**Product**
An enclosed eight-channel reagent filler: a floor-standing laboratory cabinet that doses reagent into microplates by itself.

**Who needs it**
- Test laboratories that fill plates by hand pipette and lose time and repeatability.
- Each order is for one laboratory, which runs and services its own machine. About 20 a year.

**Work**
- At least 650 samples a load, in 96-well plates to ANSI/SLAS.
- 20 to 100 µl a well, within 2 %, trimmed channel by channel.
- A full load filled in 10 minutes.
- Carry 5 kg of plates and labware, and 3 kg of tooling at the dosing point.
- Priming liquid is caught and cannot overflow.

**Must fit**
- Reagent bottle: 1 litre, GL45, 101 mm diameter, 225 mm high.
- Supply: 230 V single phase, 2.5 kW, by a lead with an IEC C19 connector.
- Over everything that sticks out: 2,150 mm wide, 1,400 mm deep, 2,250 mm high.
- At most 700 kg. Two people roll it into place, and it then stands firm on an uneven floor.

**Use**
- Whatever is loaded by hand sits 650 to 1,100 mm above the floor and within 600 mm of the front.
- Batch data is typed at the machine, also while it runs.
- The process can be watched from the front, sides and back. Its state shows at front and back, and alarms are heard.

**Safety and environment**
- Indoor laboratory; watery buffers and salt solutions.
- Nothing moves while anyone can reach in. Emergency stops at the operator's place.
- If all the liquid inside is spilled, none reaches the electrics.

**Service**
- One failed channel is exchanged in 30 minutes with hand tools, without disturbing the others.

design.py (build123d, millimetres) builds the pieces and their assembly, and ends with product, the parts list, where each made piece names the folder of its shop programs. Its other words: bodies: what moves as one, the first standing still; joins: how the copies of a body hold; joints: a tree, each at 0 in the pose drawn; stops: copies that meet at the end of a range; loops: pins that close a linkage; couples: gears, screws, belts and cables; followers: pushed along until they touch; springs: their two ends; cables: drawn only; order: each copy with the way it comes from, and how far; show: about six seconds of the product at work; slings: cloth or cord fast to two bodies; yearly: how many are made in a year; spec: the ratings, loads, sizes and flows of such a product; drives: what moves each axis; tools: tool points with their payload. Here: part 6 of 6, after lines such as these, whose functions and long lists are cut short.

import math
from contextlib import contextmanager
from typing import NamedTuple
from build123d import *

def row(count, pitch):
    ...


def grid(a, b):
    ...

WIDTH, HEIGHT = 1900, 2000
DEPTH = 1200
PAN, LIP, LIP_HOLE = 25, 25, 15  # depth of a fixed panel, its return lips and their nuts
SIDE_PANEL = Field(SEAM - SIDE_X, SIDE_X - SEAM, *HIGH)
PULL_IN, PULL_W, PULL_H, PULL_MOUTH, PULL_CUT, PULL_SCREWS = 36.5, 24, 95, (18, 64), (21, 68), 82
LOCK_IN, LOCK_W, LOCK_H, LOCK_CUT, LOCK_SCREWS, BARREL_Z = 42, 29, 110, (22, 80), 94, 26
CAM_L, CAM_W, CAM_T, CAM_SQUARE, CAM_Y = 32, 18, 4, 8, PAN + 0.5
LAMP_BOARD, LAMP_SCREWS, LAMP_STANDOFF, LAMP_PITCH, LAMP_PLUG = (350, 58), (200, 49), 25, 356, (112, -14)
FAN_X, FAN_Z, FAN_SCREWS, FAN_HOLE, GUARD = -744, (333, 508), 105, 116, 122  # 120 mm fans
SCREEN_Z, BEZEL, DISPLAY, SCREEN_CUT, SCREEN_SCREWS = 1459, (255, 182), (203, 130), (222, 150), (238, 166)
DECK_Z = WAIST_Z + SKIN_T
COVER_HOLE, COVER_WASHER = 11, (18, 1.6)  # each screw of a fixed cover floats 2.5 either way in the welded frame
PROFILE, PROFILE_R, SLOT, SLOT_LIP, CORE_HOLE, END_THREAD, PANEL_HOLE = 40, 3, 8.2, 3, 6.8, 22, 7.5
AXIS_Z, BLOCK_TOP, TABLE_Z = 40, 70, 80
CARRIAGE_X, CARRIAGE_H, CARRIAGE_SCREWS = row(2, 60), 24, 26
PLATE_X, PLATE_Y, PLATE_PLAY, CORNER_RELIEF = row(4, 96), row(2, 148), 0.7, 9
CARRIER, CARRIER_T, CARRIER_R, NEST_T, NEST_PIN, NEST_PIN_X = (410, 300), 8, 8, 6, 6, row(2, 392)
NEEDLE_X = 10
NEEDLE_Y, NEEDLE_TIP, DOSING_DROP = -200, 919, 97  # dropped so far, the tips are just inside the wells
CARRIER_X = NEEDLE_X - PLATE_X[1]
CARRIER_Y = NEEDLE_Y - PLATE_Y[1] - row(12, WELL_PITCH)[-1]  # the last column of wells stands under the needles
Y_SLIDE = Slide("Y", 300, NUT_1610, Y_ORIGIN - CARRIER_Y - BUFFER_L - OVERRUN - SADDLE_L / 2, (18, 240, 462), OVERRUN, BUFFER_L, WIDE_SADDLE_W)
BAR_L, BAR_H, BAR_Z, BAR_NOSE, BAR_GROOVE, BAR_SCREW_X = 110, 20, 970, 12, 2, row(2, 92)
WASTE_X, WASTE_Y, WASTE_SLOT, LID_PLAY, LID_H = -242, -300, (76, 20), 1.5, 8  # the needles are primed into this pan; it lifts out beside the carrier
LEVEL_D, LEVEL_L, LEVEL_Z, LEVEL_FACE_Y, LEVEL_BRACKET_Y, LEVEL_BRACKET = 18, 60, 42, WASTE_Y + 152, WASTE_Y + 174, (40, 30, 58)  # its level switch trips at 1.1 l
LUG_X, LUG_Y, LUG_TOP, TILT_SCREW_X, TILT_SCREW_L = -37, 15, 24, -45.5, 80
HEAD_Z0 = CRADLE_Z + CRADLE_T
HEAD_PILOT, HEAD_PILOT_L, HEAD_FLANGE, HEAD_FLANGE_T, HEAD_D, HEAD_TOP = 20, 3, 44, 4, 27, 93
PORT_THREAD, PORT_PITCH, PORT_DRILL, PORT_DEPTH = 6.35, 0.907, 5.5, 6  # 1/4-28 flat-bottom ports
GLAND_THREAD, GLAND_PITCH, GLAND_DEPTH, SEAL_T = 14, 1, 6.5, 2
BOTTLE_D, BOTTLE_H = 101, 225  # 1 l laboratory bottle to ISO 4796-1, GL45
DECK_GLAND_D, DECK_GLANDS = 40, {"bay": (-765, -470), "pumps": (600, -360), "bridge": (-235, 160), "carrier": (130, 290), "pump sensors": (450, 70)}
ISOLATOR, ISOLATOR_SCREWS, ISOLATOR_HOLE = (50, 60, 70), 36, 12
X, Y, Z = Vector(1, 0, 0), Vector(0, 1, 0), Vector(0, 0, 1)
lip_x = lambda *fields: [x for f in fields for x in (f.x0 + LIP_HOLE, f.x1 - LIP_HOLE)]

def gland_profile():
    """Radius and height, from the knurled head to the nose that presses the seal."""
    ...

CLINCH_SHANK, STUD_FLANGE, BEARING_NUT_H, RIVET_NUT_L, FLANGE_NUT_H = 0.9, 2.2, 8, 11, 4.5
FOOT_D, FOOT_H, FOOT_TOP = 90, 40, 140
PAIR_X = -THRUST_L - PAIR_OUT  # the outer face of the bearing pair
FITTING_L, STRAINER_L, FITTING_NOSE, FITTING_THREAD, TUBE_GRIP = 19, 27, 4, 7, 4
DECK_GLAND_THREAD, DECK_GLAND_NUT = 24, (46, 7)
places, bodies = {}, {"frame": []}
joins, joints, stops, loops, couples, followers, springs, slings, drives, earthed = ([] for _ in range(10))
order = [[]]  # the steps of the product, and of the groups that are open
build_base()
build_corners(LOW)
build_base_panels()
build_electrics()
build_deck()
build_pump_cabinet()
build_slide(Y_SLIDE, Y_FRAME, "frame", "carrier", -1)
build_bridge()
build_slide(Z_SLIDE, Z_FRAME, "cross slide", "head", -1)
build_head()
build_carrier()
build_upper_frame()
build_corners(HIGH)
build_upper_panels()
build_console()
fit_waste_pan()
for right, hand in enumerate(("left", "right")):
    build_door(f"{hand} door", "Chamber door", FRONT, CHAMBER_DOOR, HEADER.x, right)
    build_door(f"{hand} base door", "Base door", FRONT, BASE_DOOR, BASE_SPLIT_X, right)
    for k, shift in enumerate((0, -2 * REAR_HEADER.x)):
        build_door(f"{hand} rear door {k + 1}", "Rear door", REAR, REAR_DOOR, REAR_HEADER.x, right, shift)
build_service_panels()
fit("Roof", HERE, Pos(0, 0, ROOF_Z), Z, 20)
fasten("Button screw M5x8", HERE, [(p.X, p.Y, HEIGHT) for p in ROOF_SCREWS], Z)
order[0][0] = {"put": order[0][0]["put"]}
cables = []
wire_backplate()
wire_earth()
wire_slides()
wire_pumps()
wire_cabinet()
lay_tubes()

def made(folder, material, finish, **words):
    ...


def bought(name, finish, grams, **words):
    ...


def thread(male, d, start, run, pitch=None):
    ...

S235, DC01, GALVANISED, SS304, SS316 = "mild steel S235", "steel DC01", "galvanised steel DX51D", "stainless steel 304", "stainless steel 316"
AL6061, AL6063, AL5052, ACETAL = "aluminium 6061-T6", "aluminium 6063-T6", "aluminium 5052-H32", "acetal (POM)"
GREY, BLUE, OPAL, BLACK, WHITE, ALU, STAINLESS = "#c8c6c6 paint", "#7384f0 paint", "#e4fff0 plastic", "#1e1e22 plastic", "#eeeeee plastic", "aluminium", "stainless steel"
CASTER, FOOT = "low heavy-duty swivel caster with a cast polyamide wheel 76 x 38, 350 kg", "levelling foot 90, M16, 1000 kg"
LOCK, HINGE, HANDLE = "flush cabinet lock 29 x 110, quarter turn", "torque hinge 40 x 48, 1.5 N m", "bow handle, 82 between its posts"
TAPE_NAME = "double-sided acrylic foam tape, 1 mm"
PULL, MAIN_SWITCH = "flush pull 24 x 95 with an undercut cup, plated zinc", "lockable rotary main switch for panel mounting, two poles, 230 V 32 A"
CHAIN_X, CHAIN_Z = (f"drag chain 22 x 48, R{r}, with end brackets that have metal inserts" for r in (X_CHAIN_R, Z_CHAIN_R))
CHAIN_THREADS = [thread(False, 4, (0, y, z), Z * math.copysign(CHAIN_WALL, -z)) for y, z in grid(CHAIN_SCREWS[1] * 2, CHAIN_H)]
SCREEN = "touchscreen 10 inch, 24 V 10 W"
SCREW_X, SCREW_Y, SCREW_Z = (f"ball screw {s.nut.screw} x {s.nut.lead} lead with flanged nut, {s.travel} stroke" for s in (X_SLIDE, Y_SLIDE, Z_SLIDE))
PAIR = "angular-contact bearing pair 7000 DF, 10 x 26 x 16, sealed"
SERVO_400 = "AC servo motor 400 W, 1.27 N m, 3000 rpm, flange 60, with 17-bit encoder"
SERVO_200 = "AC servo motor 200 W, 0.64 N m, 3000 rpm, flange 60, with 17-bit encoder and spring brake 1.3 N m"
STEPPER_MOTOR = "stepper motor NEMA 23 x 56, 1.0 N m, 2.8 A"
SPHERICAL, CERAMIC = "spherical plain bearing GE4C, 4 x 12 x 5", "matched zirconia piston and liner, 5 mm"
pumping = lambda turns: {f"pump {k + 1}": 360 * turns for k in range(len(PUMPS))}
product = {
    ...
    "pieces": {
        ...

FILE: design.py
        "Bridge post": made("bridge_post", AL6061, ALU),
        "Bridge beam": made("bridge_beam", AL6061, ALU),
        "Gutter": made("gutter", SS304, STAINLESS),
        "Cross plate": made("cross_plate", AL6061, ALU),
        "Carrier plate": made("carrier_plate", AL6061, ALU),
        "Head plate": made("head_plate", AL6061, ALU),
        "Pump body": made("pump_body", AL6061, ALU),
        "Pump cradle": made("pump_cradle", AL6061, ALU),
        "Drive cup": made("drive_cup", AL6061, ALU),
        "Chain arm": made("chain_arm", SS304, STAINLESS),
        "Chain tray": made("chain_tray", SS304, STAINLESS),
        "Pump rack": made("pump_rack", SS304, STAINLESS),
        "Drip tray": made("drip_tray", SS304, STAINLESS),
        "Drip tray end": made("drip_tray_end", SS304, STAINLESS),
        "Bottle ring": made("bottle_ring", SS304, STAINLESS),
        "Stop sleeve": made("stop_sleeve", SS304, STAINLESS),
        "Nest": made("nest", ACETAL, BLACK),
        "Needle bar": made("needle_bar", ACETAL, WHITE),
        "Tube comb": made("tube_comb", AL6061, "black anodised aluminium"),
        "Piston collar": made("piston_collar", SS316, STAINLESS),
        "Drive pin": made("drive_pin", "stainless steel 420", STAINLESS),
        "Pump head": made("pump_head", SS316, STAINLESS, threads=[thread(False, GLAND_THREAD, (0, 0, HEAD_Z0 - HEAD_PILOT_L), Z * GLAND_DEPTH, GLAND_PITCH)]),
        "Seal nut": made("seal_nut", SS316, STAINLESS, threads=[thread(True, GLAND_THREAD, (0, 0, gland_profile()[4][1]), Z * (GLAND_DEPTH - 1.5), GLAND_PITCH)]),
        "Tilt spring": made("tilt_spring", SS304, STAINLESS),
        "Pump sensor board": made("pump_sensor_board", "FR4", "green plastic"),
        "Pump case": made("pump_case", DC01, "#9a9e9d paint"),
        "Pump case front": made("pump_case_front", DC01, "#9a9e9d paint"),
        "Pump case back": made("pump_case_back", DC01, "#9a9e9d paint"),
        "Caster fork": bought(CASTER, "zinc steel", 850),
        "Caster wheel": bought(CASTER, BLACK, 230),
        "Foot pad": bought(FOOT, BLACK, 220),
        "Foot stem": bought(FOOT, "zinc steel", 210, threads=[thread(True, 16, (0, 0, FOOT_TOP), Z * -80)]),
        "Stay screw": bought("hardened shoulder screw 6 x 4, M5 x 6, thread lock", "zinc steel", 4, threads=[thread(True, 5, (0, 0, 0), Z * -6)]),
        "Stay pin": bought("buffered stop pin 12, polyurethane on a steel core, tapped M6", BLACK, 25, threads=[thread(False, 6, (0, 0, 0), Z * 12)]),
        "Pivot washer": bought("plain-bearing thrust washer 10 x 18 x 1.5", "#4a4e54 plastic", 0.4, material="PA6"),
        "Weld stud": bought("flat-head weld stud M6 x 14, DIN 34817", GREY, 5.5, material="mild steel S235", threads=[thread(True, 6, (0, 0, 3), Z * 13)]),
        "Earth stud": bought("flat-head weld stud M6 x 14, DIN 34817, kept free of paint", "steel", 5.5, material="mild steel S235", threads=[thread(True, 6, (0, 0, 3), Z * 13)]),
        "Small weld stud": bought("weld stud ISO 13918 PT, M4 x 10", "steel", 1, material="mild steel S235", threads=[thread(True, 4, (0, 0, 1), Z * 9)]),
        "Grommet": bought("slit cable grommet for a 20 hole", "black rubber", 3, material="rubber EPDM"),
        "Rivet nut": bought("blind rivet nut M6, flush head", "zinc steel", 3, threads=[thread(False, 6, (0, 0, -4), Z * (4 - RIVET_NUT_L))]),
        "Weld standoff": bought("flanged weld standoff M3 x 25", GREY, 6, material="mild steel S235", threads=[thread(False, 3, (0, 0, LAMP_STANDOFF), Z * -8)]),
        "Locating pin": bought("locating pin 12 x 8 with an M5 x 10 stud and a hexagon socket", STAINLESS, 8, material=SS304, threads=[thread(True, 5, (0, 0, 0), Z * -10)]),
        "Sealing washer": bought("bonded sealing washer M10, 25 x 2", STAINLESS, 5),
        "Packing washer": bought("shim washers 6.4 x 18, stacked to the gap", "zinc steel", 5),
        "Side window tape": bought(TAPE_NAME, GREY, 30, material="foam"),
        "Diffuser tape": bought(TAPE_NAME, GREY, 5, material="foam"),
        "Rear diffuser tape": bought(TAPE_NAME, GREY, 3, material="foam"),
        "Cable duct tape": bought(TAPE_NAME, GREY, 25, material="foam"),
        "Door pull": bought(PULL, "#9c9a9b paint", 35, threads=[thread(False, 3, (0, y, 0), Z * 4.2) for y in row(2, PULL_SCREWS)]),
        "Pull cup": bought(PULL, "#9c9a9b paint", 65),
        "Lock body": bought(LOCK, "chrome", 170, threads=[thread(False, 3, (0, y, 0), Z * 4.2) for y in row(2, LOCK_SCREWS)]),
        "Lock barrel": bought(LOCK, "chrome", 35, threads=[thread(False, 5, (0, 0, -CAM_Y - CAM_T), Z * 10)]),
        "Door catch": bought("two-channel coded safety door switch with magnetic guard lock, 24 V 0.4 A, 500 N locked, 10 N latching", BLACK, 320, threads=[thread(False, 6, (0, PAN + PROFILE / 2, 2), Z * -16)]),
        "Door actuator": bought("coded armature plate for a magnetic guard lock", BLACK, 70),
        "Door magnet": bought("magnetic door stop for slotted profile, 10 N", BLACK, 35, threads=[thread(False, 6, (0, PAN + PROFILE / 2, -2), Z * 16)]),
        "Fan": bought("fan 120 x 38, 24 V 6 W", BLACK, 280),
        "Fan guard": bought("fan guard 120 with filter mat and captive nuts", BLACK, 45, threads=[thread(False, 4, (x, y, 0), Z * 8) for x, y in grid(FAN_SCREWS, FAN_SCREWS)]),
        "Start button": bought("lit push button 22 mm, 24 V", "#6fe8d0 plastic", 45, threads=[thread(True, 22, (0, 0, 0), Z * -16, 1)]),
        "Stop button": bought("push button 22 mm, 24 V", "#d42a2e plastic", 45, threads=[thread(True, 22, (0, 0, 0), Z * -16, 1)]),
        "Pause button": bought("lit push button 22 mm, 24 V", "#f08c2a plastic", 45, threads=[thread(True, 22, (0, 0, 0), Z * -16, 1)]),
        "Reset button": bought("lit push button 22 mm, 24 V", "#1f48a8 plastic", 45, threads=[thread(True, 22, (0, 0, 0), Z * -16, 1)]),
        "Emergency stop button": bought("emergency stop button for two break contacts, 22 mm, 24 V", "#e03038 plastic", 45, threads=[thread(True, 22, (0, 0, 0), Z * -16, 1)]),
        "Buzzer": bought("flashing buzzer 22 mm, 24 V", "#7a1420 plastic", 45, threads=[thread(True, 22, (0, 0, 0), Z * -16, 1)]),
        "Ring nut": bought("ring nut M22 x 1", BLACK, 3, threads=[thread(False, 22, (0, 0, 0), Z * 6, 1)]),
        "Contact block": bought("clip-on contact block for a 22 mm button, two contacts, 24 V", BLACK, 25),
        "Touchscreen": bought(SCREEN, WHITE, 850, threads=[thread(False, 3, (x, y, 0), Z * 4) for x, y in grid(*SCREEN_SCREWS)]),
        "Touchscreen foil": bought(SCREEN, "#7384ee plastic", 15),
        "Touchscreen display": bought(SCREEN, "#7dc4d0 plastic", 190),
        "Hinge fixed leaf": bought(HINGE, "#77787c paint", 28),
        "Hinge moving leaf": bought(HINGE, "#77787c paint", 20),
        "Handle post": bought(HANDLE, "chrome", 20, threads=[thread(False, 4, (0, 0, 0), Z * 10)]),
        "Handle grip": bought(HANDLE, BLACK, 25),
        "Keyboard": bought("compact USB keyboard, 5 V, on hook-and-loop tape", BLACK, 320),
        "Tray catch": bought("magnetic catch, 20 N", BLACK, 30),
        "Ceiling lamp": bought("LED machine lamp 980 long, 24 V 14 W", OPAL, 600, threads=[thread(False, 6, (x, 0, 0), Z * 14) for x in lip_x(SIDE_PANEL)]),
        "X profile rail": bought("profile rail size 15, EGR15, 634 long", "steel", 790),
        "X ball screw": bought(SCREW_X, "steel", 1020, threads=[thread(True, 10, (PAIR_X - BEARING_NUT_H, 0, 0), X * (BEARING_NUT_H + 0.5), 1)]),
        "X ball nut": bought(SCREW_X, "steel", 230),
        "Y profile rail": bought("profile rail size 15, EGR15, 474 long", "steel", 590),
        "Y ball screw": bought(SCREW_Y, "steel", 780, threads=[thread(True, 10, (PAIR_X - BEARING_NUT_H, 0, 0), X * (BEARING_NUT_H + 0.5), 1)]),
        "Y ball nut": bought(SCREW_Y, "steel", 230),
        "Z profile rail": bought("profile rail size 15, EGR15, 243 long", "steel", 300),
        "Z ball screw": bought(SCREW_Z, "steel", 250, threads=[thread(True, 10, (PAIR_X - BEARING_NUT_H, 0, 0), X * (BEARING_NUT_H + 0.5), 1)]),
        "Z ball nut": bought(SCREW_Z, "steel", 130),
        "Rail carriage": bought("profile rail carriage block size 15, EGH15CA", "steel", 150, threads=[thread(False, 4, (x, y, CARRIAGE_H), Z * -6) for x, y in grid(CARRIAGE_SCREWS, CARRIAGE_SCREWS)]),
        "Thrust bearing outer": bought(PAIR, "steel", 26),
        "Thrust bearing inner": bought(PAIR, "steel", 12),
        "Tail bearing outer": {"bought": "BEARING 608"},
        "Tail bearing inner": {"bought": "BEARING 608"},
        "Bearing nut": bought("bearing lock nut M10 x 1, with its locking screw", "blackened steel", 9, threads=[thread(False, 10, (0, 0, 0), Z * BEARING_NUT_H, 1)]),
        "Bearing shim": bought("shim ring DIN 988, 19 x 26, 0.3 to 1 as measured", "steel", 1),
        "Buffer": bought("rubber buffer 15 x 20 with M4 stud", "black rubber", 7, threads=[thread(True, 4, (0, 0, 0), Z * -10)]),
        "Tail buffer": {"bought": "FOOT 12x3"},
        "Servo": bought(SERVO_400, BLACK, 950),
        "Servo rotor": bought(SERVO_400, "steel", 350),
        "Brake servo": bought(SERVO_200, BLACK, 1100),
        "Brake servo rotor": bought(SERVO_200, "steel", 300),
        "Coupling": bought("disc coupling 32 x 35 with clamp hubs, 8 to 14, 6 N m", ALU, 60),
        "Limit sensor": bought("flat inductive limit switch 12 x 28, range 4 mm on steel, normally closed, IP68, 24 V", BLACK, 15),
        "Home sensor": bought("flat inductive home switch 12 x 28, range 4 mm on steel, normally open, IP68, 24 V", BLACK, 15),
        "Plate sensor": bought("photoelectric sensor with background suppression, 30 to 300 mm, 24 V", BLACK, 20),
        "Level switch": bought("capacitive level sensor M18, 24 V", "#8c9094 plastic", 35, threads=[thread(True, LEVEL_D, (0, 0, 0), Z * LEVEL_L, 1)]),
        "Switch nut": bought("thin nut M18 x 1", BLACK, 2, threads=[thread(False, LEVEL_D, (0, 0, 0), Z * 4, 1)]),
        "X drag chain": bought(CHAIN_X, BLACK, 280, material="TPU"),
        "Z drag chain": bought(CHAIN_Z, BLACK, 130, material="TPU"),
        "X chain end": bought(CHAIN_X, BLACK, 20, material="PA6-GF30", threads=CHAIN_THREADS),
        "Z chain end": bought(CHAIN_Z, BLACK, 20, material="PA6-GF30", threads=CHAIN_THREADS),
        "Head chain end": bought(CHAIN_Z, BLACK, 22, material="PA6-GF30", threads=CHAIN_THREADS),
        "Pump stepper": bought(STEPPER_MOTOR, BLACK, 480),
        "Pump stepper rotor": bought(STEPPER_MOTOR, "steel", 220),
        "Ball seat": bought(SPHERICAL, "steel", 2),
        "Drive ball": bought(SPHERICAL, "steel", 1),
        "Piston": bought(CERAMIC, WHITE, 5.6, material="ceramic"),
        "Liner": bought(CERAMIC, WHITE, 10, material="ceramic"),
        "Lip seal": bought("PTFE lip seal 5 x 12.8 x 2", WHITE, 0.5, material="PTFE"),
        "Outlet fitting": bought("PEEK tube fitting 1/4-28 with ferrule", "#d8c8a8 plastic", 1, threads=[thread(True, PORT_THREAD, (0, 0, FITTING_NOSE), Z * FITTING_THREAD, PORT_PITCH)]),
        "Inlet strainer": bought("PEEK in-line strainer, 100 mesh, 1/4-28", "#d8c8a8 plastic", 2.5, threads=[thread(True, PORT_THREAD, (0, 0, FITTING_NOSE), Z * FITTING_THREAD, PORT_PITCH)]),
        "Slot sensor": bought("slotted optical home switch ITR9608", BLACK, 1),
        "Tilt screw": bought("knurled screw M5 x 80 with a nylon locking patch", STAINLESS, 22, threads=[thread(True, 5, (0, 0, 0), Z * -TILT_SCREW_L)]),
        "Thumb screw": bought("thumb screw M5 x 50 with a plastic head", BLACK, 11, threads=[thread(True, 5, (0, 0, -20), Z * -30)]),
        "Case knob": bought("knob 46 with M6 x 10 stud", BLACK, 25, threads=[thread(True, 6, (0, 0, 0), Z * -10)]),
        "Needle": bought("dispensing needle 1.2 x 35 on a plain 5 mm hub, with a barb for 1.6 bore", STAINLESS, 4, material=SS316),
        "Microplate": bought("96-well microplate, ANSI/SLAS", WHITE, 60, material="PS", prop=True),
        "Reagent bottle": bought("laboratory bottle 1 l, GL45, ISO 4796-1, 101 x 225", "clear", 560, material="glass", threads=[thread(True, 45, (0, 0, BOTTLE_H), Z * -18, 4)]),
        "Bottle cap": bought("GL45 cap with eight ports and a vent", "#1f48a8 plastic", 25, material="PP", threads=[thread(False, 45, (0, 0, 0), Z * -18, 4)]),
        "Waste pan": bought("Gastronorm pan GN 2/8-65, 1.7 l", WHITE, 160, material="PP"),
        "Mounting rail": bought("mounting rail 35 x 7.5, EN 60715", "zinc steel", 330),
        "Isolator": bought(MAIN_SWITCH, "#4a4e54 plastic", 170, threads=[thread(False, 4, (x, y, 0), Z * -10) for x, y in grid(ISOLATOR_SCREWS, ISOLATOR_SCREWS)]),
        "Isolator handle": bought(MAIN_SWITCH, "#d42a2e plastic", 50),
        "Residual-current breaker": bought("residual-current circuit breaker with overload trip, 230 V 16 A 30 mA", WHITE, 220),
        "Earth terminals": bought("earth terminal blocks, 2.5 mm2", "#9cc832 plastic", 220),
        "Mains terminals": bought("terminal blocks 230 V 24 A, with earth", "#8c9094 plastic", 150),
        "24 V supply": bought("power supply 230 V to 24 V 10 A", ALU, 1000),
        "Safety relay": bought("two-channel safety relay, 24 V, manual reset", "#e8c020 plastic", 200),
        "Door relay": bought("two-channel safety relay, 24 V, four safety contacts", "#e8c020 plastic", 200),
        "24 V terminals": bought("fused terminal blocks 24 V", "#8c9094 plastic", 250),
        "Lock relay": bought("solid-state coupling relay, input 24 V 10 mA, output 24 V 6 A, with freewheel diode", "#8c9094 plastic", 60),
        "PLC": bought("PLC 24 V, 32 inputs, 16 transistor outputs, Ethernet", "#4a4e54 plastic", 600),
        "Motion module": bought("motion controller 24 V, 12 axes", "#4a4e54 plastic", 350),
        "Contactor": bought("contactor 230 V 18 A, coil 24 V with diode", WHITE, 480),
        "Mains filter": bought("mains filter 230 V 16 A", ALU, 450),
        "48 V supply": bought("power supply 230 V to 48 V 12.5 A", ALU, 1300),
        "Servo drive": bought("servo drive 230 V 400 W, 2.8 A, 8.5 A peak, with safe torque off and brake output", "#34363a plastic", 1000),
        "Stepper driver": bought("stepper driver 48 V 4.2 A, with safe torque off and idle-current reduction", BLACK, 280),
        "24 V buffer": bought("capacitor buffer module 24 V 5 A, 1 kJ", "#34363a plastic", 700),
        "Cable duct": bought("slotted cable duct 50 x 60 with lid", "#a4a8ac plastic", 480, material="PVC"),
        "Earth lug": bought("ring terminal M6 for an earth wire", "brass", 0.8),
        "Cable gland": bought("cable gland M40 x 1.5, long thread, IP68, with a multi-hole insert", "#8c9094 plastic", 60, threads=[thread(True, DECK_GLAND_D, (0, 0, 0), Z * -DECK_GLAND_THREAD, 1.5)]),
        "Gland nut": bought("gland nut M40 x 1.5", "#8c9094 plastic", 8, threads=[thread(False, DECK_GLAND_D, (0, 0, 0), Z * DECK_GLAND_NUT[1], 1.5)]),
        "Mains inlet": bought("mains power inlet IEC 60320 C20, 250 V 16 A, with screw flange and cord latch", BLACK, 18),
        "Button screw M3x5": {"bought": "ISO7380 M3x5", "finish": STAINLESS},
        "Button screw M3x6": {"bought": "ISO7380 M3x6", "finish": STAINLESS},
        "Button screw M3x12": {"bought": "ISO7380 M3x12", "finish": STAINLESS},
        "Button screw M4x6": {"bought": "ISO7380 M4x6", "finish": STAINLESS},
        "Button screw M4x8": {"bought": "ISO7380 M4x8", "finish": STAINLESS},
        "Button screw M4x10": {"bought": "ISO7380 M4x10", "finish": STAINLESS},
        "Button screw M4x12": {"bought": "ISO7380 M4x12", "finish": STAINLESS},
        "Button screw M4x45": {"bought": "ISO7380 M4x45", "finish": STAINLESS},
        "Button screw M5x8": {"bought": "ISO7380 M5x8", "finish": STAINLESS},
        "Button screw M5x10": {"bought": "ISO7380 M5x10", "finish": STAINLESS},
        "Button screw M5x12": {"bought": "ISO7380 M5x12", "finish": STAINLESS},
        "Button screw M8x35": {"bought": "ISO7380 M8x35", "finish": STAINLESS},
        "Button screw M8x45": {"bought": "ISO7380 M8x45", "finish": STAINLESS},
        "Cap screw M3x6": {"bought": "ISO4762 M3x6"},
        "Cap screw M3x10": {"bought": "ISO4762 M3x10"},
        "Cap screw M3x16": {"bought": "ISO4762 M3x16"},
        "Cap screw M4x8": {"bought": "ISO4762 M4x8"},
        "Cap screw M4x14": {"bought": "ISO4762 M4x14"},
        "Cap screw M4x20": {"bought": "ISO4762 M4x20"},
        "Cap screw M4x30": {"bought": "ISO4762 M4x30"},
        "Cap screw M4x50": {"bought": "ISO4762 M4x50"},
        "Cap screw M5x12": {"bought": "ISO4762 M5x12"},
        "Cap screw M5x14": {"bought": "ISO4762 M5x14"},
        "Cap screw M5x16": {"bought": "ISO4762 M5x16"},
        "Cap screw M5x20": {"bought": "ISO4762 M5x20"},
        "Cap screw M5x80": {"bought": "ISO4762 M5x80"},
        "Cap screw M6x25": {"bought": "ISO4762 M6x25"},
        "Cap screw M6x60": {"bought": "ISO4762 M6x60"},
        "Cap screw M8x12": {"bought": "ISO4762 M8x12"},
        "Cap screw M8x30": {"bought": "ISO4762 M8x30"},
        "Clinch nut M4": {"bought": "CLINCH M4"},
        "Clinch nut M5": {"bought": "CLINCH M5"},
        "Clinch nut M6": {"bought": "CLINCH M6"},
        "Dowel 5x10": {"bought": "ISO2338 5x10"},
        "Dowel 6x16": {"bought": "ISO2338 6x16"},
        "Flange screw M5x8": bought("flanged button screw ISO 7380-2, M5 x 8", "zinc steel", 3, threads=[thread(True, 5, (0, 0, 0), Z * -8)]),
        "Flange screw M6x12": bought("flanged button screw ISO 7380-2, M6 x 12", "zinc steel", 5, threads=[thread(True, 6, (0, 0, 0), Z * -12)]),
        "Flange screw M6x16": bought("flanged button screw ISO 7380-2, M6 x 16", "zinc steel", 6, threads=[thread(True, 6, (0, 0, 0), Z * -16)]),
        "Flange screw M6x35": bought("flanged button screw ISO 7380-2, M6 x 35", "zinc steel", 9, threads=[thread(True, 6, (0, 0, 0), Z * -35)]),
        "Flange screw M6x50": bought("flanged button screw ISO 7380-2, M6 x 50", "zinc steel", 12, threads=[thread(True, 6, (0, 0, 0), Z * -50)]),
        "Flange screw M6x60": bought("flanged button screw ISO 7380-2, M6 x 60", "zinc steel", 14, threads=[thread(True, 6, (0, 0, 0), Z * -60)]),
        "Flange screw M10x25": bought("flanged button screw ISO 7380-2, M10 x 25", "zinc steel", 25, threads=[thread(True, 10, (0, 0, 0), Z * -25)]),
        "Washer screw M6x60": bought("socket screw with a captive large washer, ISO 10644, M6 x 60", "zinc steel", 18, threads=[thread(True, 6, (0, 0, COVER_WASHER[1] - 60), Z * 24)]),
        "Flange nut M4": bought("serrated flange nut M4, DIN 6923", "zinc steel", 1.5, threads=[thread(False, 4, (0, 0, 0), Z * FLANGE_NUT_H)]),
        "Lock nut M4": {"bought": "ISO10511 M4"},
        "Lock nut M5": {"bought": "ISO7040 M5"},
        "Lock nut M6": {"bought": "ISO7040 M6"},
        "Nut M3": {"bought": "ISO4032 M3"},
        "Nut M16": {"bought": "ISO4032 M16"},
        "Set screw M3x3": {"bought": "ISO4026 M3x3"},
        "Set screw M3x8": {"bought": "ISO4026 M3x8"},
        "Set screw M4x6": {"bought": "ISO4026 M4x6"},
    },
    "bodies": bodies, "joins": joins, "joints": joints, "stops": stops, "loops": loops, "couples": couples, "followers": followers,
    "springs": springs, "slings": slings, "drives": drives, "cables": cables, "order": order[0],
    "tools": [{"on": "Needle bar-1", "at": [NEEDLE_X, NEEDLE_Y, BAR_Z - BAR_H / 2], "payload_kg": 3},
              {"on": "Carrier plate-1", "at": [CARRIER_X, CARRIER_Y, DECK_Z + TABLE_Z + CARRIER_T], "payload_kg": 5}],
    "show": [
        {"light": True, "seconds": 0.1},
        {"move": {"X": WASTE_X - NEEDLE_X, "Z": -DOSING_DROP}, "seconds": 0.9},
        {"move": pumping(1), "seconds": 0.3},
        {"move": {"Z": 0}, "seconds": 0.7},
        {"move": {"X": PLATE_X[3] - PLATE_X[1], "Y": PLATE_Y[1] - PLATE_Y[0]}, "seconds": 1.5},
        {"move": {"Z": -DOSING_DROP}, "seconds": 0.7},
        {"move": pumping(2), "seconds": 0.3},
        {"move": {"Z": 0}, "seconds": 0.7},
        {"move": {"X": 0, "Y": Y_SLIDE.drawn - Y_SLIDE.travel}, "seconds": 0.7},
        {"move": {"left door": 100, "right door": 100, "keyboard tray": 90}, "seconds": 1},
    ],
    "spec": {"size": [WIDTH, DEPTH, HEIGHT], "grams": 550000, "volts": 230, "watts": 2500},
}
